**Hand-over after the customer visit: take-out robot for large moulding machines**

The customer builds moulding-shop automation and sells it through dealers, about 200 units a year of this size. He wants a linear gantry take-out robot. It lifts parts out of the open mould from above, turns them from upright to face down, and sets them on a conveyor.

**The hall**
- The machine is 2,650 mm wide. The mould lies on its centre line, and the guard's top is 2,200 mm above the floor.
- A second injection unit occupies the top of the fixed platen, so the machine cannot carry the robot.
- The conveyor's middle is 3,400 mm from the machine's centre line. A truck aisle runs there: nothing fixed below guard height may stand more than 2,400 mm from that line.
- An overhead crane passes at 4,800 mm.

**The work**
- Payload: 20 kg including the gripper, with its centre of mass up to 100 mm in front of the mounting face. Grippers are up to 500 mm tall.
- Strokes: at least 1,600 mm down and 850 mm for demoulding.
- Crossing speed: 2.5 m/s. Return to a taught point: within 0.3 mm.
- Three shifts, inside a fence. Nothing may drop when power or air fails. The robot's state must be visible from both sides of the hall.

**Connections**
- 400 V three-phase, 5 kW; air at 6 bar; Euromap 67.

**Dealers and money**
- Dealers' fitters erect it with a hoist: no single lift above 450 kg. Floors are uneven.
- Build cost: below 25,000 euros.

**The maker**
- He machines, welds, bends sheet, paints and assembles. His largest mill travels 1,600 mm, and he has no furnace for long weldments. He has regular suppliers of castings, extrusions, mouldings, forgings, gears, printed parts, circuit boards and coatings.

# The design

**What the hall leaves open**

The fixed platen is taken, so the robot stands on the floor. The natural arrangement is a beam on two columns, one on each side of the machine. I set them 3,570 mm apart. Between the near floor plate and the cabinet on the far column that leaves about 2,970 mm for a 2,650 mm machine.

The conveyor lies beyond the far column. A column out past the conveyor would hold the beam more stiffly, but it would stand in the truck aisle. So the beam overhangs. I name the axes Z for the crossing, X for demoulding, Y for the vertical and C for the flip.

The moving mass is about 220 kg, an estimate. At the far end it hangs 2,010 mm beyond the column. For a 250 x 180 x 6 mm tube, I is about 27.5 million mm⁴, and the sag is 2,160 N x 2,010² x 5,580 / (3 x 210,000 x 27.5 million) = 2.8 mm. It is the same every cycle, so it is taught out. A 10 mm wall would sag less, but the welded beam would grow from about 340 to 490 kg, over the hoist's limit. The 6 mm wall stays. The same limit rules out a welded portal: each column weighs about 250 kg and bolts to the beam with twelve M12.

The columns are 180 mm square tube in S355, with plasma-cut S235 plates and gussets. Each stands on M24 studs for uneven floors. One brace runs forward and the other back, because the arm reaches both ways.

The worst sideways load is a runaway carriage: 220 x 2.8² / 2 = 860 J, about 1,000 J with the drive still pushing. The 50 mm absorber turns that into some 25 kN. Per column, 12.5 kN x 3.0 m / 2 gives 19 kN m at foot and head. The tube sees 63 MPa. The M12 anchors, 520 mm apart, see about 18 kN each, which must be proved in the customer's concrete.

**A straight track on a tube that isn't straight**

A machined full-length bed would be best, but the mill travels 1,600 mm and the cost aim forbids sending 6 m beams out. So I weld short bars to the tube: rail strips of 880 mm and rack strips of 1,382 mm. Their seats are milled after welding, strip by strip, each up to a shoulder. The rails start about 300 mm before mid-span, since the blocks never run nearer the first column.

The two size 30 rails stand 240 mm apart, over the tube's side walls. With the arm fully out, about 1,900 N m tips the carriage. That is 1,900 / 0.24 / 2 = 4.0 kN a block plus its share of the weight, under 5 kN against a rating of 58 kN.

A belt for nearly 4 m of travel would be springy, so Z runs on a module 2 rack with a 30-tooth pinion. A 3.2 N m motor through 5:1 gives 3.2 x 5 / 0.03 = 530 N, about 500 N after losses. The 1,400 N peak accelerates 220 kg at 6.4 m/s². At 4,500 rpm the carriage does 2.8 m/s.

**Reaching in without leaving an arm out**

A fixed arm with a slide on it would always stick out over the machine. I let the whole arm slide over the carriage instead. The blocks stay on the carriage and the rails travel. The price is a tail that swings back to about 1.5 m behind the beam's middle, so it gets a rounded, guarded nose.

The arm is a 200 x 120 mm extrusion in 6063, which gives cells, screw ports and T-slots without machining. Only the rail seats and the front end are milled. A rack here would add over 4 kg to the arm. A steel-cord belt weighs a few hundred grams, and over this short stroke it gives less than it would on Z; how much has to be worked out against the 0.3 mm. Its back runs over two 120 mm idlers, the least diameter it allows. The Z motor serves again, with 7:1 and a pulley of 200 mm a turn: 660 N and 2.1 m/s.

**Under the crane**

A one-piece vertical arm with 1,600 mm of stroke must still reach its upper guide when down. That makes it about 2.3 m long, and raised it would top out near 4.9 m, into the crane. So the vertical is a telescope of two extruded stages. A pinion drives the middle stage, and a belt round its two pulleys moves the inner stage twice as far. Raised, it reaches 4,370 mm.

At the rack, the middle stage counts once and everything inside it twice: (40 + 2 x 44) kg x 9.81 = 1,256 N. The 5.5 N m motor through 10:1 gives 1,650 N at 90% efficiency. Held still, the motor shaft sees 3.8 N m, and the brake holds 13 N m. An in-line motor would reach about 500 mm out from the arm's middle; a right-angle gearbox with the motor upright keeps that to 330 mm. If the belt parts, a separate absorber catches the inner stage.

The flip has only two positions, so a cylinder beats a fourth servo axis. The load asks for 20 x 9.81 x 0.21 m = 41 N m. A 40 mm cylinder on a 78 mm lever gives 49 N m pulling and 58 pushing. When air fails, a sprung bolt locks either end position.

**How the pieces are made**

Carriage, housings and wrist are milled 6061, dowelled where position matters. Pinions are hobbed and case-hardened, and one design serves both racks. Trays, cabinet and cradles are laser-cut and bent steel; the hood is aluminium because it travels. End caps and nose are moulded, with draft on their walls; at this volume I estimate a third to half the cost of printing, tools included. The guard under the nose is a hollow hull that no simple mould releases, so it is printed in nylon powder, at a high price for a cover. Rails, racks, belts, motors, gearboxes, absorbers, valves and switchgear are bought.

**Cables, erection, service**

Two 32 mm conduits leave the cabinet, one for power and air and one for signals. They feed a chain on the beam's side. A second chain follows the arm, and a third hangs over a roller on the middle stage. A bus card under the hood switches the valves beside it, so one bus cable serves them all.

The fitters anchor and level the columns, bolt on the beam, then fit rails and rack. The carriage comes from the bench with both its drives and is lowered on to its blocks. Arm, telescope, wrist and cables follow. For service, six screws free the hood, and the cabinet's lid hangs on two studs while its screws are out.

**Check against the brief**

- Machine width, aisle: met. The furthest fitting below guard height is about 2,170 mm from the centre line.
- Conveyor at 3,400 mm: met, 3,795 mm. On the other side the tool passes the mould's centre by only 35 mm, so the machine must be placed with care.
- Crane: met, 4,370 mm.
- Guard with a 500 mm gripper: met, but with only about 40 mm to spare.
- Strokes: met, about 1,800 mm down and 980 mm demoulding.
- Payload: met, 41 N m at the flip against 58, since the cylinder lifts the load by pushing. If the arm accelerates upward at more than about 4 m/s² with the full load held out, the lock bolt has to be in. The suction gripper drawn here takes parts up to 2 kg; each mould gets its own.
- Crossing speed: met, 2.8 m/s.
- Repeating within 0.3 mm: to be tested. The beam is not stress-relieved, and its seats are joined strip to strip. First the play in gearboxes and racks, 0.1 mm in the Z mesh alone, must be added up with the belts' stretch and the frame's swing.
- Power or air failure: spring brakes on all three servo axes and the lock bolt at the wrist hold; a non-return valve keeps the vacuum, but only while cups and part seal; how long each gripper holds its part must be measured. Half-way through a flip the need is not met: only trapped air holds the wrist. Before release the flip cylinder must get a spring-applied rod lock that air holds open, strong enough to stop the full load at any angle, even while Y brakes hard on its way down; which lock is strong enough, and what length and weight it adds on the inner stage, has to be worked out. The model doesn't have it yet. On its brake alone Z needs about 1 m to stop. To be tested.
- 5 kW: to be tested. The motors add up to 5.8 kW, so they must not all pull fully at once. The controller has to cap their joint power at 3.9 kW, measured at the shafts; this limit is still to be programmed. With an estimated 15% lost in motors and drives they draw 3.9 / 0.85 = 4.6 kW, and the 24 V supply adds up to 0.3 kW: 4.9 kW for the whole robot. The losses have to be measured, and what the cap adds to the cycle has to be worked out.
- Visible state: met, by a lit band at each end of the beam.
- Connections: met, by a 400 V socket, a G1/2 air inlet and a 50-pole Euromap 67 socket.
- Single lift: met, about 340 kg.
- Uneven floors: met, by the levelling studs, which can raise each foot by at least 55 mm.
- Three shifts, inside a fence: life not shown. The customer has to name the cycles per day; the life of guides, belts, bearings and gears follows from them. The fence belongs to the moulding cell, and its doors must stop the drives, since racks and belts run open.
- Cost: not costed; before release the parts list must be priced against the 25,000 euros. Stock tube with short milled strips, one motor type for two axes, one pinion for two racks and moulded caps serve it.

design.py (build123d, millimetres) builds the pieces and their assembly, and ends with product, the parts list, where each made piece names the folder of its shop programs. Its other words: bodies: what moves as one, the first standing still; joins: how the copies of a body hold; joints: a tree, each at 0 in the pose drawn; stops: copies that meet at the end of a range; loops: pins that close a linkage; couples: gears, screws, belts and cables; cables: drawn only; order: each copy with the way it comes from, and how far; show: about six seconds of the product at work; stands: false if it is held, hung or bolted down; mounted: what a wall, door or bench holds; yearly: how many are made in a year; spec: the ratings, loads, sizes and flows of such a product; drives: what moves each axis; tools: tool points with their payload. Part 1 of 5:

FILE: design.py
"""Linear take-out robot for injection moulding machines, on two braced floor columns.

The maker's axes: Z is the traverse (along y), X the demoulding stroke (along x), Y the telescope (along z), C the wrist's flip.
"""
import math
import re
from functools import cache
from typing import NamedTuple

from build123d import *


X, Y, Z = (1, 0, 0), (0, 1, 0), (0, 0, 1)
MINUS_X, MINUS_Y, MINUS_Z = (-1, 0, 0), (0, -1, 0), (0, 0, -1)
SIDES = (-1, 1)
CUT = Mode.SUBTRACT
STANDING = (Align.CENTER, Align.CENTER, Align.MIN)

# ---------------------------------------------------------------- standards
PITCH = {3: 0.5, 4: 0.7, 5: 0.8, 6: 1, 8: 1.25, 10: 1.5, 12: 1.75, 24: 3}
CORE = {3: 2.5, 4: 3.3, 5: 4.2, 6: 5, 8: 6.8, 10: 8.5, 12: 10.2, 24: 21}
CLEARANCE = {3: 3.4, 4: 4.5, 4.2: 4.8, 5: 5.5, 6: 6.6, 8: 9, 10: 11, 12: 13.5, 24: 25}
COUNTERBORE = {4: 8, 4.2: 9, 5: 10, 6: 11, 8: 15, 10: 17.5}
CAP_HEAD = {3: (5.5, 2.5), 4: (7, 3), 5: (8.5, 4), 6: (10, 5), 8: (13, 6), 10: (16, 8)}  # ISO 4762: diameter, key
BUTTON_HEAD = {4: (7.6, 2.2, 2.5), 5: (9.5, 2.75, 3), 6: (10.5, 3.3, 4)}  # ISO 7380: diameter, height, key
HEXAGON = {4: (7, 2.8, 3.2, 2.2), 5: (8, 3.5, 4.7, 2.7), 8: (13, 5.3, 6.8, 4), 12: (18, 7.5, 10.8, 6), 14: (21, 8.8, 12.8, 7), 24: (36, 15, 21.5, 12)}  # across flats; height of head, nut, thin nut
LOCK_NUT = {4: 5, 5: 6.2}  # ISO 10511: height with its nylon ring
WASHER = {8: (8.4, 16, 1.6), 12: (13, 24, 2.5)}  # ISO 7089
LEAD_IN, PRESS, DIAMOND_PLAY = 0.5, 0.02, 0.03
WALL, DRAFT, LEAST_DRAFT = 3, 3, 0.6  # of the plastic covers: their wall and the taper of their sides


class Bore(NamedTuple):
    """A set of like holes in one face of a piece. kind: drill, sink (counterbore), tap, ream or bore."""
    kind: str
    d: float
    depth: float
    way: tuple
    points: list
    through: bool = True
    pitch: float = 0
    pilot: float = 0  # how far the drill runs on below a blind reamed hole


def frame(origin, x_dir=X, z_dir=Z):
    return Plane(origin=origin, x_dir=x_dir, z_dir=z_dir).location


def pointing(origin, way):
    return Plane(origin=origin, z_dir=way).location


def point(at, p):
    return tuple(round(v, 4) + 0.0 for v in (at * Pos(*p)).position)


def heading(at, way):
    return tuple(round(v, 6) + 0.0 for v in (at * Pos(*way)).position - at.position)


def grid(xs, ys, z=0):
    return [(x, y, z) for x in xs for y in ys]


def both(v):
    return -v, v


def row(first, pitch, count):
    return [first + k * pitch for k in range(count)]


def centred_row(pitch, count):
    return row(-pitch * (count - 1) / 2, pitch, count)


def bolt_circle(d, z=0):
    return grid(both(d / 2 / math.sqrt(2)), both(d / 2 / math.sqrt(2)), z)


class Screws(NamedTuple):
    """A hole series: the screws of one joint, with the holes of the pieces on both sides of its face.
    Those that clamp metal on beam, carriage, arm and wrist get medium thread locker, unless they have a lock nut or toothed washer."""
    size: str
    at: Location
    points: list  # on the joint's face
    way: tuple
    grip: float  # from under the head to that face
    sink: float = 0

    @property
    def d(self):
        return float(re.findall(r"[\d.]+", self.size.split()[1])[0])

    @property
    def length(self):
        return float(self.size.rpartition("x")[2])

    def seen(self, piece, back=0):
        to = piece.inverse() * self.at
        return heading(to, self.way), [point(to, Vector(p) - Vector(self.way) * back) for p in self.points]

    def heads(self, back=None):
        way, points = self.seen(Location(), self.grip if back is None else back)
        return [pointing(p, -Vector(way)) for p in points]

    def nuts(self, sheet):
        """Their places behind a sheet on the far side of the face."""
        return [at * frame((0, 0, 0), X, MINUS_Z) for at in self.heads(-sheet)]

    def passage(self, piece, sheet):
        return [Bore("drill", CLEARANCE[self.d], sheet, *self.seen(piece))]

    def clearance(self, piece, thickness=None, back=None):
        back = self.grip + self.sink if back is None else back
        holes = [Bore("drill", CLEARANCE[self.d], thickness or back, *self.seen(piece, back))]
        if back > self.grip and self.sink:
            holes.append(Bore("sink", COUNTERBORE[self.d], self.sink, *self.seen(piece, back), False))
        return holes

    def threads(self, piece, wall=0):
        return [Bore("tap", self.d, wall or math.ceil(self.length - self.grip + 2 * PITCH[self.d]), *self.seen(piece), bool(wall))]

    def reamed(self, piece, side, pilot=1):
        """Dowel holes: side 1 in the piece that the dowels are pressed into, -1 in the piece that is put over them."""
        way, points = self.seen(piece)
        return [Bore("ream", self.d - side * PRESS, self.length / 2 + (side < 0), tuple(side * v + 0.0 for v in way), points, False, pilot=pilot)]


def drill(holes):
    """Cuts a table of holes into the part that is being built."""
    for h in holes:
        with Locations(*[pointing(p, h.way) for p in h.points]):
            Cylinder(h.d / 2, h.depth, align=STANDING, mode=CUT)
            if h.kind == "tap" and not h.through:
                Cylinder(CORE[h.d] / 2, h.depth + 2 * PITCH[h.d], align=STANDING, mode=CUT)
            if h.pilot:
                Cylinder(h.d / 2 - 0.1, h.depth + h.pilot, align=STANDING, mode=CUT)
            if h.kind == "bore":
                Cone(h.d / 2 + LEAD_IN, h.d / 2, LEAD_IN, align=STANDING, mode=CUT)


def block(xs, ys, zs, mode=Mode.ADD):
    """A box between two values on each axis."""
    with Locations((sum(xs) / 2, sum(ys) / 2, sum(zs) / 2)):
        Box(*(abs(b - a) for a, b in (xs, ys, zs)), mode=mode)


def boss(d, z0, z1, at=((0, 0),), mode=Mode.ADD):
    with Locations(*[(p[0], p[1], min(z0, z1)) for p in at]):
        Cylinder(d / 2, abs(z1 - z0), align=STANDING, mode=mode)


def outline(*corners):
    """A polygon; a third number rounds that corner."""
    if sum(a[0] * b[1] - b[0] * a[1] for a, b in zip(corners, corners[1:] + corners[:1])) < 0:
        corners = corners[::-1]
    with BuildSketch() as sketch:
        Polygon(*[c[:2] for c in corners], align=None)
        for radius in {c[2] for c in corners if len(c) > 2}:
            fillet([v for v in sketch.vertices() if any(len(c) > 2 and c[2] == radius and math.dist(c[:2], (v.X, v.Y)) < 1e-4 for c in corners)], radius)
    return sketch.sketch


def rectangle(xs, ys, radius=0):
    return outline(*[(x, y, radius)[:3 if radius else 2] for x, y in ((xs[0], ys[0]), (xs[1], ys[0]), (xs[1], ys[1]), (xs[0], ys[1]))])


def turned(profile):
    """The half section (radius, z) of a round piece, ready to revolve about z."""
    return Plane.XZ * outline(*profile)


class Fold(NamedTuple):
    """Bent sheet: its underside as a line in (y, z), with the metal to the left of it, drawn along x."""
    line: list
    thickness: float
    radius: float

    def section(self):
        points = [Vector(*p) for p in self.line]
        lefts = [Vector(a.Y - b.Y, b.X - a.X).normalized() for a, b in zip(points, points[1:])]
        under, over = [], []
        for k, p in enumerate(points):
            a, b = lefts[max(k - 1, 0)], lefts[min(k, len(lefts) - 1)]
            q = p + (a + b) * (self.thickness / (1 + a.dot(b)))
            radii = (self.radius + self.thickness, self.radius)[::1 if a.cross(b).Z > 0 else -1]
            bent = 3 if 0 < k < len(lefts) else 2
            under.append((p.X, p.Y, radii[0])[:bent])
            over.append((q.X, q.Y, radii[1])[:bent])
        return Plane.YZ * outline(*under, *over[::-1])


AT = {}  # piece: the places of its copies
STANDARD = {}  # piece: its size, for standard parts


def fasten(name, *series, copies=(Location(),)):
    STANDARD[name] = series[0].size
    AT[name] = [copy * head for copy in copies for screws in series for head in screws.heads()]


def stock(name, size, places):
    STANDARD[name], AT[name] = size, list(places)


def pin_pair(name, diamond, dowels):
    """A round dowel, and a diamond pin whose lands lie across the line between the two: it clocks the piece, and leaves their distance free."""
    first, second = map(Vector, dowels.points)
    fasten(name, dowels._replace(points=dowels.points[:1]))
    AT[diamond] = [dowels.at * frame(second + Vector(0, 0, dowels.grip), second - first)]


class Guide(NamedTuple):
    """A profile rail and its ball block, to the makers' common sizes."""
    rail_w: float
    rail_h: float
    waist: float
    hole: float
    head: float
    sink: float
    screw: str
    height: float
    gap: float
    width: float
    length: float
    steel: float
    holes: tuple
    thread: tuple
    pitch: int = 60


GUIDE_30 = Guide(28, 26, 20, 9, 14, 12, "ISO4762 M8x25", 45, 6, 60, 120, 93, (60, 40), (8, 10), 80)  # long block
GUIDE_25 = Guide(23, 22, 16.6, 7, 11, 9, "ISO4762 M6x20", 40, 5.5, 48, 84, 58, (35, 35), (6, 8))
GUIDE_20 = Guide(20, 17.5, 14.6, 6, 9.5, 8.5, "ISO4762 M5x20", 30, 4.6, 44, 77.5, 50.5, (36, 32), (5, 6))


def rail_holes(guide, length):
    return grid(centred_row(guide.pitch, (length - 16) // guide.pitch + 1), [0])


def rail_screws(guide, at, length, size=None):
    return Screws(size or guide.screw, at, rail_holes(guide, length), MINUS_Z, guide.rail_h - guide.sink)


def block_screws(guide, at, plate):
    grip = int(guide.screw.rpartition("x")[2]) - guide.thread[1] + (0.5 if guide is GUIDE_20 else 1)
    return Screws(guide.screw, at, grid(both(guide.holes[0] / 2), both(guide.holes[1] / 2), guide.height), MINUS_Z, grip, plate - grip)


def clearances(series, piece):
    return [h for screws in series for h in screws.clearance(piece)]


def threads(series, piece, wall=0):
    return [h for screws in series for h in screws.threads(piece, wall)]


# They run from one absorber's plunger to the other's; the controller's limits lie 10 mm inside them. The rails run on for the absorbers' stroke and 10 mm or more.
Z_RANGE = (-2300, 1550)  # the tool passes the middle between the columns
X_RANGE = (-250, 750)
STAGE_RANGE = (-190, 720)  # each of the two stages, downward: 1800 at the wrist between the limits
FLIP = 90

# ---------------------------------------------------------------- supports
SPAN = 3570
SUPPORTS = [Location(), frame((0, SPAN, 0), MINUS_X)]  # the far one is the near one turned round
PLATE, THIN_PLATE, FOOT_T, FLOOR_T = 20, 15, 25, 25
FLOOR_PLATE, ANCHORS = (380, 570), (165, 260)
FOOT, STUDS, STUD_D, STUD_L = (380, 450), (160, 200), 24, 140
FOOT_Z = FLOOR_T + HEXAGON[STUD_D][3]
COLUMN, COLUMN_WALL, TUBE_R = 180, 8, 12
COLUMN_Z, HEAD_Z = FOOT_Z + FOOT_T, 2775
GUSSET_BASE, GUSSET_H = 400, 750
HEAD_W, HEAD_Y = 300, (-150, 450)
HEAD_BOLT_X, HEAD_BOLT_Y = 110, [-80, *row(60, 80, 5)]
HEAD_GUSSET = (290, 250, 25)  # reach, height, toe
BRACE, BRACE_WALL, BRACE_R, BRACE_ANGLE, BRACE_TOP = 80, 4, 8, 59, 1215
BRACE_PLATE, BRACE_BOLTS = (150, 300), (60, 125)
BRACE_FOOT, BRACE_FOOT_X, BRACE_STUDS = (200, 150), 830, (885, 50)
BRACE_FLOOR_PLATE, BRACE_FLOOR_X, BRACE_ANCHORS = (315, 180), 810, (137, 68)
BRACE_LENGTH = (BRACE_TOP - FOOT_Z - PLATE) / math.sin(math.radians(BRACE_ANGLE))
VENT_D, ANCHOR_L = 25, 45

FOOT_AT, COLUMN_AT, HEAD_AT = Pos(0, 0, FOOT_Z), Pos(0, 0, COLUMN_Z), Pos(0, 0, HEAD_Z)
BRACE_PLATE_AT = frame((COLUMN / 2, 0, BRACE_TOP), Y, X)
BRACE_AT = Pos(COLUMN / 2 + THIN_PLATE, 0, BRACE_TOP) * Rot(0, BRACE_ANGLE, 0)
BRACE_FOOT_AT, BRACE_FLOOR_AT = Pos(BRACE_FOOT_X, 0, FOOT_Z), Pos(BRACE_FLOOR_X, 0, 0)
HEAD_BOLTS = Screws("ISO4017 M12x35", HEAD_AT, grid(both(HEAD_BOLT_X), HEAD_BOLT_Y, PLATE), Z, PLATE + WASHER[12][2])
BRACE_SCREWS = Screws("ISO4017 M8x25", BRACE_PLATE_AT, grid(both(BRACE_BOLTS[0]), centred_row(BRACE_BOLTS[1], 3)), MINUS_Z, THIN_PLATE)
COLUMN_STUD_XY = grid(*map(both, STUDS))
BRACE_STUD_XY = grid([BRACE_STUDS[0]], both(BRACE_STUDS[1]))
COLUMN_ANCHOR_XY = grid(*map(both, ANCHORS))
BRACE_ANCHOR_XY = grid(*map(both, BRACE_ANCHORS))


def raised(points, z, dx=0):
    return [(x + dx, y, z) for x, y, _ in points]


def on_supports(*places):
    return [support * at for support in SUPPORTS for at in places]


AT["Floor plate"], AT["Column foot"], AT["Column"], AT["Head plate"] = (on_supports(at) for at in (Location(), FOOT_AT, COLUMN_AT, HEAD_AT))
AT["Brace plate"], AT["Brace"], AT["Brace foot"], AT["Brace floor plate"] = (on_supports(at) for at in (BRACE_PLATE_AT, BRACE_AT, BRACE_FOOT_AT, BRACE_FLOOR_AT))
AT["Gusset"] = on_supports(*[frame((s * COLUMN / 2, 0, COLUMN_Z), (0, s, 0), (s, 0, 0)) for s in SIDES])
AT["Head gusset"] = on_supports(frame((THIN_PLATE / 2, COLUMN / 2, HEAD_Z), Y, MINUS_X))
ALL_STUDS = COLUMN_STUD_XY + BRACE_STUD_XY
ALL_ANCHORS = COLUMN_ANCHOR_XY + raised(BRACE_ANCHOR_XY, 0, BRACE_FLOOR_X)
stock("Levelling stud", f"ROD M{STUD_D}x{STUD_L}", on_supports(*[Pos(p) for p in raised(ALL_STUDS, STUD_L + 1)]))
stock("Levelling nut", f"ISO4035 M{STUD_D}", on_supports(*[Pos(p) for p in raised(ALL_STUDS, FLOOR_T)]))
stock("Foot nut", f"ISO4035 M{STUD_D}", on_supports(*[Pos(p) for p in raised(COLUMN_STUD_XY, COLUMN_Z) + raised(BRACE_STUD_XY, FOOT_Z + PLATE)]))
stock("Anchor", f"ROD M12x{ANCHOR_L}", on_supports(*[Pos(p) for p in raised(ALL_ANCHORS, ANCHOR_L)]))
stock("Anchor washer", "ISO7089 M12", on_supports(*[Pos(p) for p in raised(ALL_ANCHORS, FLOOR_T)]))
stock("Anchor nut", "ISO4032 M12", on_supports(*[Pos(p) for p in raised(ALL_ANCHORS, FLOOR_T + WASHER[12][2])]))
stock("Head washer", "ISO7089 M12", on_supports(*HEAD_BOLTS.heads(PLATE)))
fasten("Head bolt", HEAD_BOLTS, copies=SUPPORTS)
fasten("Brace bolt", BRACE_SCREWS, copies=SUPPORTS)

# ---------------------------------------------------------------- beam
BEAM_W, BEAM_H, BEAM_WALL, BEAM_START = 250, 180, 6, -110
BEAM_L = 6000
BEAM_Z = HEAD_Z + PLATE + THIN_PLATE
BEAM_TOP, BEAM_MID = BEAM_Z + BEAM_H, BEAM_Z + BEAM_H / 2
PAD_Y = (-105, 435)
LIFTING_HOLE = (50, 920, 2935)  # diameter, y, z
SPARE_HOLES = (80, row(520, 80, 5) + row(1000, 160, 13))  # for other seats of the column: x, y
SIDE_HOLES = (row(1250, 250, 8), 2850)  # y, z
BEAM_CABLE_HOLE = (20, 3620, 2850)
# Three rows of bars are welded on. Their seats are then milled in line, each up to a shoulder, which takes out what the welds have drawn.
RAIL_STRIPS, RACK_STRIPS = 5, 3  # butted lengths in a row, each within the mill's travel
SEAT_STOCK, RAIL_SEAT, RACK_SEAT = 3, 12, 22  # milled off; heights of the seats above the tube
RAIL_STRIP_X, RACK_STRIP_X = (-25, 20), (-3, 32)  # from the rail's middle, and from the rack's pitch line
RAIL_Z, RACK_Z = BEAM_TOP + RAIL_SEAT, BEAM_TOP + RACK_SEAT
# The rails stand over the tube's side walls. At 1860 N m of overhang a block bears 4.6 kN, a twelfth of its rating.
Z_RAIL_X, Z_RAIL_L, Z_RAIL_MID = 120, 4380, 3665
RAIL_STRIP_L = (Z_RAIL_L + 20) // RAIL_STRIPS
MODULE, PINION_TEETH, PRESSURE_ANGLE, BACKLASH = 2, 30, 20, 0.1
TOOTH_PITCH, PINION_R = math.pi * MODULE, MODULE * PINION_TEETH / 2
RACK, RACK_HOLE_DEPTH, RACK_HOLE_TEETH, RACK_SINK = 24, 13, 20, 7  # square section; holes behind the pitch line, teeth between them
Z_RACK_X, Z_RACK_TEETH, Y_RACK_TEETH = 0, 660, 170
ARM_Y = 4040
Z_DRIVE = (Z_RACK_X - PINION_R, 3570)
Z_RACK_MID, RACK_STRIP_L = Z_DRIVE[1] - 52 * TOOTH_PITCH, Z_RACK_TEETH / RACK_STRIPS * TOOTH_PITCH

BEAM_AT = Pos(0, BEAM_START, BEAM_MID)
PAD_AT = Pos(0, 0, HEAD_Z + PLATE)
AT["Beam"], AT["Beam pad"] = [BEAM_AT], on_supports(PAD_AT)
AT["Rack strip"] = [Pos(Z_RACK_X, Z_RACK_MID + y, BEAM_TOP) for y in centred_row(RACK_STRIP_L, RACK_STRIPS)]
AT["Rail strip"] = [frame((s * Z_RAIL_X, Z_RAIL_MID + y, BEAM_TOP), (s, 0, 0)) for s in SIDES for y in centred_row(RAIL_STRIP_L, RAIL_STRIPS)]
AT["Z rail"] = [frame((x, Z_RAIL_MID, RAIL_Z), Y) for x in both(Z_RAIL_X)]
AT["Z rack"] = [frame((Z_RACK_X, Z_RACK_MID, RACK_Z + RACK / 2), Y, MINUS_X)]


def rack_screws(at, teeth):
    xs = centred_row(RACK_HOLE_TEETH * TOOTH_PITCH, teeth // RACK_HOLE_TEETH)
    return Screws("ISO4762 M6x25", at, grid(xs, [RACK / 2], -RACK_HOLE_DEPTH), Y, RACK - RACK_SINK, RACK_SINK)


Z_RAIL_SCREWS = [rail_screws(GUIDE_30, at, Z_RAIL_L) for at in AT["Z rail"]]
Z_RACK_SCREWS = [rack_screws(at, Z_RACK_TEETH) for at in AT["Z rack"]]
fasten("Z rail screw", *Z_RAIL_SCREWS)
fasten("Z rack screw", *Z_RACK_SCREWS)

# End caps: z points away from the beam's end, y upward.
END_PLATE_T = 10
CAP_DEPTH, CAP_CORNER, CAP_BOTTOM, CAP_CHIN, CAP_TAB = 30, 14, -86, (60, -102), (54, 18, 24)
CAP_WELL, CAP_POST, BAND_HOLE = 15, 10.2, 11
BAND_T, BAND_OUT, BAND_IN, BAND_TOP = 15, (140, -102), (98, -70), -25
LED_BOARD, LED_BOARD_Y, LED_BOARD_HOLES, BOARD_T, BOARD_SPACER = (180, 50), -42, (80, 18), 1.6, 5
CAP_CABLE_HOLE = (BEAM_CABLE_HOLE[0], (0, 10, 0))
CAP_ENDS = [frame((0, BEAM_START - END_PLATE_T, BEAM_MID), X, MINUS_Y), frame((0, BEAM_START + BEAM_L + END_PLATE_T, BEAM_MID), MINUS_X, Y)]
END_PLATE_AT, LED_BOARD_AT = Pos(0, 0, -END_PLATE_T), Pos(0, LED_BOARD_Y, BOARD_SPACER)
CAP_SCREWS = Screws("ISO4762 M5x25", Location(), grid(both(110), (68, -55)), MINUS_Z, BAND_T + WALL)
LED_SCREWS = Screws("ISO4762 M3x12", LED_BOARD_AT, grid(*map(both, LED_BOARD_HOLES), -BOARD_SPACER), MINUS_Z, BOARD_SPACER + BOARD_T)
AT["End cap"] = AT["Light band"] = CAP_ENDS
AT["End plate"], AT["LED board"] = ([end * at for end in CAP_ENDS] for at in (END_PLATE_AT, LED_BOARD_AT))
AT["LED spacer"] = [end * at for end in CAP_ENDS for at in LED_SCREWS.heads(0)]
AT["Cap grommet"] = [end * Pos(CAP_CABLE_HOLE[1]) for end in CAP_ENDS]
AT["Beam grommet"] = [pointing((-BEAM_W / 2, *BEAM_CABLE_HOLE[1:]), MINUS_X)]
fasten("Cap screw", CAP_SCREWS, copies=CAP_ENDS)
fasten("LED screw", LED_SCREWS, copies=CAP_ENDS)

# ---------------------------------------------------------------- carriage: its origin lies under the middle of the arm
CARRIAGE_Z, CARRIAGE_T = RAIL_Z + GUIDE_30.height, 25
CARRIAGE_TOP = CARRIAGE_Z + CARRIAGE_T
CARRIAGE_AT = Pos(0, ARM_Y, CARRIAGE_Z)
CARRIAGE_BACK = 203
CARRIAGE_OUTLINE = [(-75, -540, 20), (35, -540, 20), (35, -400, 40), (160, -225, 20), (160, -130, 20), (190, -100, 20), (190, CARRIAGE_BACK, 10), (-215, CARRIAGE_BACK, 10),
                    (-215, 110, 20), (-190, 85, 20), (-190, -270, 20), (-230, -310, 20), (-230, -360, 20)]
Z_BLOCK_Y, X_BLOCK_X, X_RAIL_Y = both(140), 140, 65
ARM_Z = CARRIAGE_TOP + GUIDE_25.height
AT["Carriage plate"] = [CARRIAGE_AT]
AT["Z block"] = [frame((x, ARM_Y + y, RAIL_Z), Y) for x in both(Z_RAIL_X) for y in Z_BLOCK_Y]
AT["X block"] = [frame((x, ARM_Y + y, ARM_Z), X, MINUS_Z) for y in both(X_RAIL_Y) for x in both(X_BLOCK_X)]
Z_BLOCK_SCREWS, X_BLOCK_SCREWS = ([block_screws(guide, at, CARRIAGE_T) for at in AT[name]] for guide, name in ((GUIDE_30, "Z block"), (GUIDE_25, "X block")))
fasten("Z block screw", *Z_BLOCK_SCREWS)
fasten("X block screw", *X_BLOCK_SCREWS)


class Motor(NamedTuple):
    """A servo motor with an IEC 60072 flange."""
    square: float
    length: float
    pilot: float
    circle: float
    bolt: int
    bolt_length: int
    shaft: float
    cap: tuple  # over brake and encoder: square, length
    plug_side: int
    plugs: tuple  # below the motor's top
    box: tuple = ()  # the brake's terminal box, opposite the plugs: how far it stands out, width, from, to


SMALL_MOTOR = Motor(80, 245, 70, 90, 5, 20, 14, (76, 55), -1, (60, 130))
LARGE_MOTOR = Motor(130, 250, 110, 145, 8, 25, 24, (96, 105), 1, (135, 220), (42, 70, 12, 120))
MOTORS = [SMALL_MOTOR, SMALL_MOTOR, LARGE_MOTOR]
MOTOR_FLANGE, MOTOR_SHAFT_L, PLUG_OUT = 10, 30, 24
# All three gearboxes have one output: face at z = 0, shaft toward -z
GEAR_PILOT, GEAR_CIRCLE, GEAR_PASSAGE, SHAFT_D, SHOULDER, SHAFT_END = 60, 70, 44, 22, 5, 57
KEY_W, KEY_L, KEY_Z, KEY_SUNK, KEYWAY_TO = 6, 40, -32, 3.5, 13.8  # DIN 6885
GEARBOX_L, ANGLE_STAGE_D, ANGLE_AXIS = 120, 130, 127
ANGLE_BLOCK, ANGLE_DROP, ANGLE_RISE, HYPOID_OFFSET = (150, 140), 72, 95, -20  # the angle stage: width and depth, below and above its output; its input lies toward the beam
Z_RATIO, X_RATIO, Y_RATIO = 5, 7, 10
HUB_D, HUB_L, END_WASHER = 38, 54, (32, 4)
CAGE_D, CAGE_WALL, CAGE_H, CAGE_FLAT, CAGE_EARS = 76, 4, 53, 22, 47
# Toothed belts HTD 8M, 25 wide
BELT_PITCH, BELT_W, BELT_BACK, BELT_LAND, BELT_TIP = 8, 25, 1.56, 0.69, 3.85  # back, land and tooth tip from the pitch line
BELT_TOOTH = (1.3, 2.7)  # half widths at tip and root
X_PULLEY_TEETH, X_PULLEY_W, X_PULLEY_FLANGE = 25, BELT_W + 2, (70, 2)  # width between the flanges; their diameter and thickness
X_PULLEY_R = X_PULLEY_TEETH * BELT_PITCH / (2 * math.pi)
X_DRIVE = (-135, 3700)
X_BELT_Y, X_BELT_Z = 3926, ARM_Z - 16.5  # its back; its middle
IDLER_D, IDLER_W, IDLER_X = 120, 30, (-75, 120)  # the least diameter for the back of this belt
CORD_R = IDLER_D / 2 + BELT_BACK
BEARING_6002, BEARING_6005 = (15, 32, 9, 20.4), (25, 47, 12, 32)  # bore, outside, width, inner ring
CIRCLIP_T, GROOVE_D, GROOVE_W, SHOULDER_D = 1.2, 33.7, 1.3, 28  # DIN 472
PIN_COLLAR, PIN_SUNK, IDLER_WASHER_T = 20, 4, 4
DRIVE_HOUSING, DRIVE_HOUSING_H, DRIVE_ROOM = ((-64, 64), (-58, 55), 8), 62, (42, 42)  # room: radius, height

Z_GEAR_AT = Pos(*Z_DRIVE, CARRIAGE_TOP)
DRIVE_HOUSING_AT = Pos(*X_DRIVE, CARRIAGE_TOP) * Rot(0, 0, -45)  # open toward the idlers
X_GEAR_AT = Pos(*X_DRIVE, CARRIAGE_TOP + DRIVE_HOUSING_H)
CAGE_AT = Pos(*Z_DRIVE, CARRIAGE_Z)
HUB_AT = Pos(0, 0, -SHOULDER - HUB_L)
AT["X drive housing"], AT["Grease cage"] = [DRIVE_HOUSING_AT], [CAGE_AT]
AT["Idler"] = [Pos(x, X_BELT_Y - IDLER_D / 2, X_BELT_Z) for x in IDLER_X]
AT["Idler pin"] = [at * Pos(0, 0, CARRIAGE_TOP - PIN_SUNK - X_BELT_Z) for at in AT["Idler"]]
PIN_SHOULDER = X_BELT_Z - BEARING_6002[2] - CARRIAGE_TOP + PIN_SUNK
AT["Idler washer"] = [at * Pos(0, 0, BEARING_6002[2]) for at in AT["Idler"]]
IDLER_SCREWS = [Screws("ISO4762 M8x55", at, [(0, 0, 0)], MINUS_Z, PIN_SHOULDER + 2 * BEARING_6002[2] + IDLER_WASHER_T) for at in AT["Idler pin"]]
DRIVE_HOUSING_SCREWS = Screws("ISO4762 M8x70", DRIVE_HOUSING_AT, grid(both(53), (-46, 43)), MINUS_Z, DRIVE_HOUSING_H - 9, 9)
DRIVE_HOUSING_DOWELS = Screws("ISO2338 6x20", DRIVE_HOUSING_AT, grid(both(53), [0]), MINUS_Z, -10)
CAGE_SCREWS = Screws("ISO4762 M5x20", CAGE_AT, grid([0], both(CAGE_EARS)), Z, 6)
fasten("Idler screw", *IDLER_SCREWS)
fasten("Drive housing screw", DRIVE_HOUSING_SCREWS)
fasten("Drive housing dowel", DRIVE_HOUSING_DOWELS)
fasten("Cage screw", CAGE_SCREWS)

# ---------------------------------------------------------------- demoulding arm: its origin lies on its underside
ARM_AT = Pos(0, ARM_Y, ARM_Z)
ARM_X, ARM_W, ARM_H = (-985, 635), 200, 120
ARM_SKIN, ARM_FLOOR, ARM_PORTS = 5, 10, (88, (12, 108))
ARM_CELLS = [((-74, 74), (24, 96)), ((-50, 50), (ARM_FLOOR, 20)), ((-76, 76), (100, ARM_H - ARM_SKIN)), ((78, 95), (38, 94)), ((-95, -78), (38, 94))]
T_SLOT, SLOT_BAR = (8, 5, 17, 15), (16, 8)  # mouth, lip, width, depth
X_RAIL_L, X_RAIL_MID = 1470, -250
DATUM, PAD_STOCK = (4, 2), 1  # the rib that a rail is pressed against: width, height; extruded on each seat, and milled off
AT["X profile"] = [ARM_AT]
AT["X rail"] = [frame((X_RAIL_MID, ARM_Y + y, ARM_Z), X, MINUS_Z) for y in both(X_RAIL_Y)]
AT["Slot bar"] = [ARM_AT * Pos(X_RAIL_MID, y, T_SLOT[1]) for y in both(X_RAIL_Y)]
fasten("X rail screw", *[rail_screws(GUIDE_25, at, X_RAIL_L, "ISO4762 M6x25") for at in AT["X rail"]])

CLAMP, CLAMP_T, CLAMP_HOLES = (80, 43), 10, (24, 16)
X_CLAMP_X = (-944, 488)  # a whole number of teeth apart
X_BELT_L = X_CLAMP_X[1] - X_CLAMP_X[0] + CLAMP[0]
BELT_WEB, BELT_SQUEEZE = BELT_BACK + BELT_LAND, 0.04
# Belt bracket: z points from the arm's side to the front, y upward from the belt's middle.
BRACKET_FACE = ARM_Y - ARM_W / 2 - X_BELT_Y
BRACKET_LEG, BRACKET_SHELF, BRACKET_TOP, BRACKET_BACK, BRACKET_SCREW_Y, BRACKET_SLOT, TENSION_Y = 10, (24, 33), 72, 18, 44.5, 6, 62
LUG_L, LUG_GAP, LUG_BOTTOM = 40, 18, 35
AT["Belt bracket"] = [frame((x, ARM_Y - ARM_W / 2, X_BELT_Z), X, MINUS_Y) for x in X_CLAMP_X]
LUG_AT = AT["Belt bracket"][1] * Pos(CLAMP[0] / 2 + LUG_GAP + LUG_L / 2, 0, 0)
AT["Tension lug"] = [LUG_AT]
AT["X clamp plate"] = [frame((x, X_BELT_Y + BELT_WEB, X_BELT_Z), X, MINUS_Y) for x in X_CLAMP_X]
AT["X belt"] = [Pos(sum(X_CLAMP_X) / 2, X_BELT_Y + BELT_BACK, X_BELT_Z)]
AT["X belt loop"] = [Pos(*X_DRIVE, X_BELT_Z)]
CLAMP_POINTS = grid(*map(both, CLAMP_HOLES))
X_CLAMP_SCREWS = [Screws("ISO4762 M4x16", at, CLAMP_POINTS, MINUS_Z, BELT_WEB + BRACKET_LEG - 4.5, 4.5) for at in AT["X clamp plate"]]
BRACKET_SCREWS = [Screws("ISO4017 M8x35", at, grid(both(26), [BRACKET_SCREW_Y]), MINUS_Z, BRACKET_BACK + WASHER[8][2]) for at in AT["Belt bracket"]]
LUG_SCREWS = Screws("ISO4762 M6x30", LUG_AT, grid(both(10), [BRACKET_SCREW_Y]), MINUS_Z, BRACKET_BACK)
TENSION_SCREW = Screws("ISO4762 M6x70", AT["Belt bracket"][1], [(CLAMP[0] / 2, TENSION_Y, BRACKET_BACK / 2)], MINUS_X, LUG_GAP + LUG_L)
fasten("X clamp screw", *X_CLAMP_SCREWS)
fasten("Belt bracket screw", *BRACKET_SCREWS)
stock("Belt bracket washer", "ISO7089 M8", [at for screws in BRACKET_SCREWS for at in screws.heads(BRACKET_BACK)])
fasten("Tension lug screw", LUG_SCREWS)
fasten("X tension screw", TENSION_SCREW)

HOOD_W, HOOD_H, HOOD_SHOULDER, HOOD_T, HOOD_R, HOOD_X = 280, 205, 65, 2, 10, (-945, 600)
NOSE_TIP, NOSE_ANGLE, NOSE_R, NOSE_END, NOSE_INSET = -1225, 60, 110, -922, HOOD_T + 0.1
NOSE_BOSS, NOSE_LAND, NOSE_SCREW_Z = (3.4, 8.4), 3.6, 15
TONGUE_H = HOOD_H - HOOD_SHOULDER - 12
TONGUE_TIP = NOSE_TIP + (HOOD_SHOULDER + 15) / math.sin(math.radians(NOSE_ANGLE))
HOOD_NOTCH = ((-655, -470), 170)  # for the chain's cables, on the far side
HOOD_SPACER_X, HOOD_SPACER_Z = (-780, -170, 440), 80
HOOD_GAP = (HOOD_W - ARM_W) / 2 - HOOD_T
# The guard under the nose is a hull that tapers both ways; its tail runs back to the arm's end. Rows: x, half width at the top, depth.
GUARD_ROWS = [(-1252, 60, 52), (-1236, 86, 55), (-1210, 112, 59), (-1180, 131, 63), (-1150, 141, 67), (-1120, 136, 70), (-1090, 116, 73), (-1055, 92, 74), (-1020, 74, 72), (ARM_X[0] - 2, 66, 66)]
GUARD_LEAN, GUARD_BILGE, GUARD_BROW = 12, 6, 6  # of its sides, their radius at the bottom, and how far it stands before the nose
GUARD_WINDOW = ((-1115, -1065), 36, 14)  # in the tail's sides: where its front edge slopes down, its depth, and the post behind it
GUARD_DECK, GUARD_WELL, GATE_RELIEF = (-1150, HOOD_W / 2 - 1), 10, (18, 1)  # deck: front, half width; relief: width, depth
HOOD = Fold([(-HOOD_W / 2, 0), (-HOOD_W / 2, HOOD_H - HOOD_SHOULDER), (HOOD_SHOULDER - HOOD_W / 2, HOOD_H),
             (HOOD_W / 2 - HOOD_SHOULDER, HOOD_H), (HOOD_W / 2, HOOD_H - HOOD_SHOULDER), (HOOD_W / 2, 0)][::-1], HOOD_T, HOOD_R)
NOSE_AT = ARM_AT * Pos(NOSE_TIP, 0, 0)
AT["Hood"], AT["Nose"], AT["Nose guard"] = [ARM_AT], [NOSE_AT], [NOSE_AT]
HOOD_STUDS = [Screws("SPACER M5x7", ARM_AT, [(x, s * ARM_W / 2, HOOD_SPACER_Z) for x in HOOD_SPACER_X], (0, -s, 0), 0) for s in SIDES]
HOOD_SCREWS = [Screws("ISO7380 M5x10", ARM_AT, [(x, s * (HOOD_W / 2 - HOOD_T), HOOD_SPACER_Z) for x in HOOD_SPACER_X], (0, -s, 0), HOOD_T) for s in SIDES]
NOSE_SCREWS = [Screws("ISO7380 M5x12", ARM_AT, grid((-1090, -975), [s * (HOOD_W / 2 - HOOD_T)], NOSE_SCREW_Z), (0, -s, 0), HOOD_T) for s in SIDES]
NOSE_GRIP = NOSE_INSET + WALL + 0.2 - HOOD_T
GUARD_SCREWS = Screws("TAPPING 4.2x13", NOSE_AT, [(x, s * y, 0) for x, y in ((16, 40), (62, 113)) for s in SIDES], Z, WALL)
AT["Hood spacer"] = [at for studs in HOOD_STUDS for at in studs.heads()]
fasten("Hood screw", *HOOD_SCREWS)
fasten("Nose screw", *NOSE_SCREWS)
stock("Nose nut", "ISO10511 M5", [at for screws in NOSE_SCREWS for at in screws.nuts(NOSE_GRIP)])
fasten("Guard screw", GUARD_SCREWS)

# ---------------------------------------------------------------- telescope; plates have x along the beam, y upward, z away from the arm
HOUSING_T, HOUSING_W, HOUSING_V, HOUSING_NOTCH = 30, 230, (-235, 140), (-60, (-131, -59))
HOUSING_EAR = (205, (-15, 65), 10)  # reach, height, thickness
HOUSING_Z = ARM_Z + ARM_H / 2
HOUSING_AT = frame((ARM_X[1], ARM_Y, HOUSING_Z), Y, X)
MIDDLE_D, MIDDLE_W, MIDDLE_L, MIDDLE_Z, MIDDLE_PORT, MIDDLE_WALL = 60, 150, 1352, 2718, 41, 10
MIDDLE_LAND = (48, 3)  # on the far side, for the stop blocks: width, height
LAND_Y = ARM_Y + MIDDLE_W / 2 + MIDDLE_LAND[1]
MIDDLE_X = ARM_X[1] + HOUSING_T + GUIDE_20.height + MIDDLE_D / 2
MIDDLE_AT = Pos(MIDDLE_X, ARM_Y, MIDDLE_Z)
Y_RAIL_Y, HOUSING_BLOCK_Z, INNER_BLOCK_Z = 55, (HOUSING_Z - 175, HOUSING_Z + 85), (3530, 3790)
Y_DRIVE = (670, HOUSING_Z - 95)  # x, z
INNER_PLATE_T, INNER_PLATE_W, INNER_PLATE_V, INNER_EAR = 20, 170, (-175, 175), (205, (32, 100))
INNER_PLATE_X = MIDDLE_X + MIDDLE_D / 2 + GUIDE_20.height
INNER_PLATE_AT = frame((INNER_PLATE_X, ARM_Y, sum(INNER_BLOCK_Z) / 2), Y, X)
INNER, INNER_L, INNER_Z, INNER_WALLS, INNER_PORT = 80, 1440, 2230, (8, 4), 28  # at the top of the stroke, a gripper 500 tall clears the lower pulley and the machine's guard
INNER_X = INNER_PLATE_X + INNER_PLATE_T + INNER / 2
INNER_AT = Pos(INNER_X, ARM_Y, INNER_Z)
INNER_CABLE_HOLES, INNER_ACCESS = (30, (INNER_Z + 220, INNER_Z + INNER_L - 95)), 14
Y_PULLEY_TEETH, Y_PULLEY_W, Y_PULLEY_FLANGE = 40, 32, (104, 2.5)  # from the size of 40 teeth, a belt's toothed side may run on a plain tread
Y_PULLEY_R = Y_PULLEY_TEETH * BELT_PITCH / (2 * math.pi)
FORK, FORK_GAP, FORK_BASE, FORK_AXLE, FORK_TRAVEL = (40, 100, 90), 35, 9, 68, 6
AXLE_L, AXLE_SCREW_Y = 63, 24.5
Y_BELT_CENTRES = MIDDLE_L + 2 * FORK_AXLE
Y_CLAMP_Z = (2994, 3750)  # the belt's middle is clamped to the housing; its two ends meet on the inner stage, each in a clamp
BELT_SPACER_T = MIDDLE_D / 2 + GUIDE_20.height - Y_PULLEY_R - BELT_BACK
CHEEK_T = 20
CHEEK_OUTLINE = [(-45, -135, 10), (0, -135, 10), (50, -50, 20), (50, 50, 20), (0, 195, 10), (-45, 195, 10)]
CHEEK_AT = frame((Y_DRIVE[0], ARM_Y - HOUSING_W / 2, Y_DRIVE[1]), X, MINUS_Y)
Y_GEAR_AT = CHEEK_AT * Pos(0, 0, CHEEK_T)

AT["Y housing"], AT["Gear cheek"], AT["Middle profile"], AT["Inner plate"], AT["Inner profile"] = [HOUSING_AT], [CHEEK_AT], [MIDDLE_AT], [INNER_PLATE_AT], [INNER_AT]


def on_middle(side, zs):
    return [frame((MIDDLE_X + side * MIDDLE_D / 2, ARM_Y + y, z), Z, (side, 0, 0)) for y in both(Y_RAIL_Y) for z in zs]


AT["Y rail"] = [at for s in SIDES for at in on_middle(s, [MIDDLE_Z + MIDDLE_L / 2])]
AT["Housing block"], AT["Inner block"] = on_middle(-1, HOUSING_BLOCK_Z), on_middle(1, INNER_BLOCK_Z)
AT["Y rack"] = [frame((Y_DRIVE[0] + PINION_R, ARM_Y - MIDDLE_W / 2 - RACK / 2, Y_DRIVE[1] + (Y_RACK_TEETH / 2 - 42) * TOOTH_PITCH), Z, MINUS_X)]
AT["Fork"] = [MIDDLE_AT * frame((0, 0, 0), X, MINUS_Z), MIDDLE_AT * Pos(0, 0, MIDDLE_L)]
AT["Y pulley"] = AT["Axle"] = [at * frame((0, 0, FORK_AXLE), X, Y) for at in AT["Fork"]]
AT["Axle sleeve"] = [at * Pos(0, 0, z) for at in AT["Axle"] for z in (-FORK_GAP / 2, BEARING_6002[2])]
AT["Y belt"] = [frame((MIDDLE_X, ARM_Y, MIDDLE_Z - FORK_AXLE), Z, Y)]
Y_CLAMPS = [(-1, Y_CLAMP_Z[0], HOUSING_T), *[(1, Y_CLAMP_Z[1] + z, INNER_PLATE_T) for z in both((CLAMP[0] + BELT_PITCH) / 2)]]  # side, height, plate
AT["Y clamp plate"] = [frame((MIDDLE_X + s * (Y_PULLEY_R - BELT_LAND), ARM_Y, z), Z, (s, 0, 0)) for s, z, _ in Y_CLAMPS]
AT["Profile grommet"] = [pointing((INNER_X, ARM_Y + INNER / 2, z), Y) for z in INNER_CABLE_HOLES[1]]
AT["Belt spacer"] = [at * Pos(0, 0, BELT_WEB) for at in AT["Y clamp plate"]]
HOUSING_SCREWS = Screws("ISO4762 M10x40", HOUSING_AT, grid(both(ARM_PORTS[0]), [v - ARM_H / 2 for v in ARM_PORTS[1]]), MINUS_Z, HOUSING_T - 11, 11)
HOUSING_DOWELS = Screws("ISO2338 6x20", HOUSING_AT, grid(both(84), [-31]), MINUS_Z, -10)
HOUSING_BLOCK_SCREWS = [block_screws(GUIDE_20, at, HOUSING_T) for at in AT["Housing block"]]
INNER_BLOCK_SCREWS = [block_screws(GUIDE_20, at, INNER_PLATE_T) for at in AT["Inner block"]]
Y_RAIL_SCREWS = [rail_screws(GUIDE_20, at, MIDDLE_L) for at in AT["Y rail"]]
Y_RACK_SCREWS = rack_screws(AT["Y rack"][0], Y_RACK_TEETH)
CHEEK_SCREWS = Screws("ISO4762 M8x25", CHEEK_AT, grid([ARM_X[1] + HOUSING_T / 2 - Y_DRIVE[0]], (-122, -82, 110, 180)), MINUS_Z, CHEEK_T - 9, 9)
CHEEK_DOWELS = Screws("ISO2338 6x20", CHEEK_AT, grid([ARM_X[1] + HOUSING_T / 2 - Y_DRIVE[0]], (-102, 145)), MINUS_Z, -10)  # they keep the mesh
FORK_SCREWS = [Screws("ISO4762 M8x100", at, grid([0], both(MIDDLE_PORT)), MINUS_Z, FORK[2] - 9, 9) for at in AT["Fork"]]
AXLE_SCREWS = [Screws("ISO4762 M5x30", at, grid([0], both(AXLE_SCREW_Y), FORK_AXLE + BEARING_6002[0] / 2), MINUS_Z, FORK[2] - FORK_AXLE - BEARING_6002[0] / 2) for at in AT["Fork"]]
Y_CLAMP_SCREWS = [Screws("ISO4762 M4x30", at, CLAMP_POINTS, MINUS_Z, BELT_WEB + BELT_SPACER_T + 12, t - 12) for at, (_, _, t) in zip(AT["Y clamp plate"], Y_CLAMPS)]
# The inner plate is screwed to its blocks on the rails. The profile follows, on dowels; its screws are reached through its outer wall.
INNER_SCREWS = Screws("ISO4762 M8x25", INNER_PLATE_AT, grid(both(12), row(-160, 75, 3), INNER_PLATE_T), MINUS_Z, INNER_WALLS[0])
INNER_DOWELS = Screws("ISO2338 6x16", INNER_PLATE_AT, grid([0], (-140, -30), INNER_PLATE_T), MINUS_Z, -8)
fasten("Housing screw", HOUSING_SCREWS)
fasten("Housing dowel", HOUSING_DOWELS)
fasten("Housing block screw", *HOUSING_BLOCK_SCREWS)
fasten("Inner block screw", *INNER_BLOCK_SCREWS)
fasten("Y rail screw", *Y_RAIL_SCREWS)
fasten("Y rack screw", Y_RACK_SCREWS)
fasten("Cheek screw", CHEEK_SCREWS)
pin_pair("Cheek dowel", "Cheek diamond pin", CHEEK_DOWELS)
fasten("Fork screw", *FORK_SCREWS)
fasten("Y tension screw", *AXLE_SCREWS)
fasten("Y clamp screw", *Y_CLAMP_SCREWS)
fasten("Inner plate screw", INNER_SCREWS)
pin_pair("Inner plate dowel", "Inner plate diamond pin", INNER_DOWELS)

# The three drives, in the order Z, X, Y.
GEARS_AT = [Z_GEAR_AT, X_GEAR_AT, Y_GEAR_AT]
ANGLE_INPUT_AT = frame((HYPOID_OFFSET, ANGLE_RISE, ANGLE_AXIS), X, Y)
MOTORS_AT = [Z_GEAR_AT * Pos(0, 0, GEARBOX_L), X_GEAR_AT * Pos(0, 0, GEARBOX_L), Y_GEAR_AT * ANGLE_INPUT_AT]
GEAR_SCREWS = [Screws("ISO4762 M6x25", at, bolt_circle(GEAR_CIRCLE), Z, 13, wall - 13) for at, wall in zip(GEARS_AT, (CARRIAGE_T, DRIVE_HOUSING_H - DRIVE_ROOM[1], CHEEK_T))]
MOTOR_SCREWS = [Screws(f"ISO4762 M{m.bolt}x{m.bolt_length}", at, bolt_circle(m.circle), MINUS_Z, MOTOR_FLANGE) for m, at in zip(MOTORS, MOTORS_AT)]
for axis, gear, motor, screws in zip("ZXY", GEARS_AT, MOTORS_AT, MOTOR_SCREWS):
    AT[f"{axis} gearbox"] = AT[f"{axis} gearbox output"] = [gear]
    AT[f"{axis} motor"] = AT[f"{axis} rotor"] = AT[f"{axis} gearbox input"] = [motor]
    fasten(f"{axis} motor screw", screws)
AT["Pinion"], AT["X pulley"] = [Z_GEAR_AT * HUB_AT, Y_GEAR_AT * HUB_AT], [X_GEAR_AT * HUB_AT]
AT["Key"] = [at * Pos(SHAFT_D / 2 - KEY_SUNK, 0, KEY_Z) for at in GEARS_AT]
fasten("Gearbox screw", *GEAR_SCREWS)
HUB_SLIT, HUB_WALL, HUB_SCREW_Z = 1.5, 11, -20
HUB_SCREWS = [Screws("ISO4762 M4x12", at, [(m.shaft / 2 + 4.5, -HUB_SLIT / 2, HUB_SCREW_Z)], MINUS_Y, 4.5) for m, at in zip(MOTORS, MOTORS_AT)]
fasten("Hub screw", *HUB_SCREWS)

# The Y chain hangs over a roller on the middle stage. It turns on an idler's pin and bearings, which stand on a post.
CHAIN_RADIUS, CHAIN_HEIGHT, CHAIN_WIDTH = 80, 30, 80  # of the X and Y chains
ROLLER_R, ROLLER_W, ROLLER_FLANGE, ROLLER_PRESS, ROLLER_POST = CHAIN_RADIUS - CHAIN_HEIGHT / 2, CHAIN_WIDTH + 7, (146, 3), 0.1, 55
POST_AT = frame((740, LAND_Y, 4057), Z, Y)
ROLLER_AT = POST_AT * Pos(0, 0, ROLLER_POST + PIN_SHOULDER + BEARING_6002[2])
ROLLER_SCREW = Screws("ISO4762 M8x110", POST_AT, [(0, 0, 0)], MINUS_Z, ROLLER_POST + IDLER_SCREWS[0].grip)
AT["Chain roller"], AT["Roller post"] = [ROLLER_AT], [POST_AT]
AT["Idler pin"].append(POST_AT * Pos(0, 0, ROLLER_POST))
AT["Idler washer"].append(ROLLER_AT * Pos(0, 0, BEARING_6002[2]))
fasten("Roller screw", ROLLER_SCREW)
ROLLERS = AT["Idler"] + AT["Y pulley"] + AT["Chain roller"]
AT["Circlip"] = [at * Pos(0, 0, -BEARING_6002[2] - CIRCLIP_T) for at in ROLLERS]
for ring in ("inner", "outer"):
    stock(f"Roller bearing {ring} ring", "BEARING 6002", [at * Pos(0, 0, z) for at in ROLLERS for z in (-BEARING_6002[2], 0)])

# ---------------------------------------------------------------- end stops: hydraulic absorbers in steel blocks, met by steel strikers
class Absorber(NamedTuple):
    """A safety shock absorber with a threaded body and a lock ring. Its origin is the tip of its plunger; joules: what it takes in an emergency."""
    d: int
    stroke: int
    body: int
    ring: int
    joules: int

    @property
    def front(self):
        return self.stroke + PLUNGER_HEAD[1]


PLUNGER_HEAD, PLUNGER_D, LOCK_RING_T, ABSORBER_PITCH = (18, 8), 10, 8, 1.5
# A runaway at full speed and force brings 1000 J on Z (25 kN), 450 J on X and 500 J on Y (16 kN). The inner stage, falling its whole stroke without its belt, brings 420 J.
Z_ABSORBER, END_ABSORBER = Absorber(33, 50, 140, 44, 2000), Absorber(25, 40, 115, 32, 750)
STRIKER, STRIKER_SCREW_Y = (30, 70, 35), 20
Z_STOP, Z_STOP_AXIS, Z_STOP_REACH = (55, 60, 55), (0, 31), 96  # axis: x, z; reach: from the block's middle to the plunger's tip
STOP_X, STOP_L, STOP_H, STOP_AXIS, STOP_SCREW_XY = (-55, 20), 50, 35, (-38, 18), (10, 15)
STOP_REACH, LOW_STOP_REACH = 80, 120  # the lower Y block stands back, below the inner stage's
Z_STOP_X, Z_STRIKER_Y, X_STOP_Y = Z_RACK_X + RACK_STRIP_X[1] + Z_STOP[0] / 2, 3900, ARM_Y - sum(STOP_X) / 2
STRIKER_SIDE = LAND_Y + STOP_AXIS[1] - ARM_Y
AT["Striker"] = [frame((Z_STOP_X, Z_STRIKER_Y, CARRIAGE_Z), X, MINUS_Z), frame((0, X_STOP_Y + STOP_AXIS[0], CARRIAGE_TOP), Y),
                 HOUSING_AT * Pos(STRIKER_SIDE, 0, HOUSING_T), INNER_PLATE_AT * frame((STRIKER_SIDE, sum(INNER_EAR[1]) / 2, 0), X, MINUS_Z)]
AT["Z stop"] = [frame((Z_STOP_X, Z_STRIKER_Y + end + s * (STRIKER[1] / 2 + Z_STOP_REACH), BEAM_TOP), (-s, 0, 0)) for s, end in zip(SIDES, Z_RANGE)]
# Each stop block: its place, the side of its y on which the plunger stands, and the reach. Two for X, two for Y, and the one that catches the inner stage.
STOP_SEATS = [(frame((-end - s * (STRIKER[1] / 2 + STOP_REACH), X_STOP_Y, ARM_Z), Y, MINUS_Z), s, STOP_REACH) for s, end in zip(SIDES, X_RANGE)]
STOP_SEATS += [(frame((MIDDLE_X, LAND_Y, HOUSING_Z + end + s * (STRIKER[1] / 2 + reach)), X, Y), s, reach) for s, end, reach in zip(SIDES, STAGE_RANGE, (LOW_STOP_REACH, STOP_REACH))]
STOP_SEATS += [(frame((MIDDLE_X, LAND_Y, AT["Striker"][3].position.Z - STAGE_RANGE[1] - STRIKER[1] / 2 - STOP_REACH), MINUS_X, Y), 1, STOP_REACH)]
AT["Stop block"] = [at for at, _, _ in STOP_SEATS]
for name, seats, (x, z), length in (("Z absorber", [(at, 1, Z_STOP_REACH) for at in AT["Z stop"]], Z_STOP_AXIS, Z_STOP[1]), ("End absorber", STOP_SEATS, STOP_AXIS, STOP_L)):
    AT[name] = [at * pointing((x, s * reach, z), (0, s, 0)) for at, s, reach in seats]
    AT[f"{name} ring"] = [at * pointing((x, -s * length / 2, z), (0, -s, 0)) for at, s, _ in seats]
STOP_SCREWS = [Screws("ISO4762 M8x35", at, grid(*map(both, STOP_SCREW_XY)), MINUS_Z, STOP_H - 10, 10) for at in AT["Stop block"]]
STRIKER_SCREWS = [Screws("ISO4762 M10x40", at, grid([0], both(STRIKER_SCREW_Y)), MINUS_Z, STRIKER[2] - 11, 11) for at in AT["Striker"]]
fasten("Stop screw", *STOP_SCREWS)
fasten("Striker screw", *STRIKER_SCREWS)

# Inductive switches M12 x 1. Each looks at a stop block across 2 mm, set by its thread and nut.
# References: Z beyond the far column, X near its front end, Y in the top 46 mm of its stroke. The fourth, "arm up", answers in the top 20 mm.
SWITCH_L, SWITCH_OUT = 70, 3
SWITCH_SEATS = [(CARRIAGE_AT * Pos(Z_STOP_X, 175, CARRIAGE_T), CARRIAGE_T), (CARRIAGE_AT * frame((-170, 0, 0), X, MINUS_Z), CARRIAGE_T + SWITCH_OUT),
                *[(HOUSING_AT * frame((STRIKER_SIDE, v, 0), X, MINUS_Z), HOUSING_T + SWITCH_OUT) for v in (-176, -150)]]
SWITCHES_AT = [at * Pos(0, 0, -depth) for at, depth in SWITCH_SEATS]
AT["Reference switch"], AT["Arm-up switch"] = SWITCHES_AT[:3], SWITCHES_AT[3:]
stock("Switch nut", "ISO4035 M12x1", [at for at, _ in SWITCH_SEATS])


def fine_thread(seat, piece, d, pitch, wall):
    to = piece.inverse() * seat
    return [Bore("tap", d, wall, heading(to, MINUS_Z), [point(to, (0, 0, 0))], True, pitch)]


# ---------------------------------------------------------------- wrist: its origin lies on the flip axis
WRIST_DROP, BASE, BASE_SLOT = 70, (140, 80, 30), (40, 13, 8)
WRIST_Z = INNER_Z - BASE[2] - WRIST_DROP
WRIST_AT = Pos(INNER_X, ARM_Y, WRIST_Z)
BASE_AT = WRIST_AT * Pos(0, 0, WRIST_DROP)
WRIST_CHEEK_T, WRIST_CHEEK_SEAT, WRIST_CHEEK_PASSAGE = 18, 13, 42
WRIST_CHEEK_OUTLINE = [(-52, WRIST_DROP + BASE[2], 4), (-52, WRIST_DROP - 10, 20), (-32, -64, 22), (32, -64, 22), (52, WRIST_DROP - 10, 20), (52, WRIST_DROP + BASE[2], 4)]
FLAP_W, FLAP_HALF, FLAP_REACH, FLAP_TAIL = 76, 25, 95, 68
CRANK, CRANK_T, CRANK_R, PIN_D, BUSH_D = 78, 11.8, 14, 12, 14  # the pin lies CRANK out and CRANK down
LOCK_R, LOCK_D, LOCK_STROKE, LOCK_DEPTH = 45, 8, 12, 8
ABSORBER_XY, ABSORBER_L, ADAPTER = (57, 24), 95, (18, 32)  # the flap meets them 13 degrees off square: their side-load adapters take that
BUTTON, BUTTON_SHANK = (16, 5), (8, 8)  # DIN 6321
TOOL_PLATE, TOOL_PLATE_T, TOOL_HOLES = 100, 15, 38  # tool face: four M8, two dowels of 6
GRIPPER_T, GRIPPER_CUPS, GRIPPER_BAR, GRIPPER_SPINE = 8, (170, 85), 18, 52  # each mould gets its own gripper; this one takes parts up to 2 kg
STEM_L, CUP_NECK, FITTING = 30, (6, 14), (10, 16, 11, 4)  # fitting: diameter, arm, height, thread
CYLINDER_SQUARE, CYLINDER_BORE, CYLINDER_BODY, CYLINDER_CAP, CYLINDER_EYE, CYLINDER_ROD, CYLINDER_OUT = 54, 40, 265, 33, 25, 16, 30  # ISO 15552
CLEVIS, CLEVIS_L, CLEVIS_THROAT = 24, 72, 48  # DIN 71752
CYLINDER_STROKE, ROD_THREAD_L, ROD_FREE = 160, 24, 8  # the clevis is set on the thread so that the absorbers, not the piston, end the flip
STROKE_RESERVE = CYLINDER_STROKE / 2 - CRANK
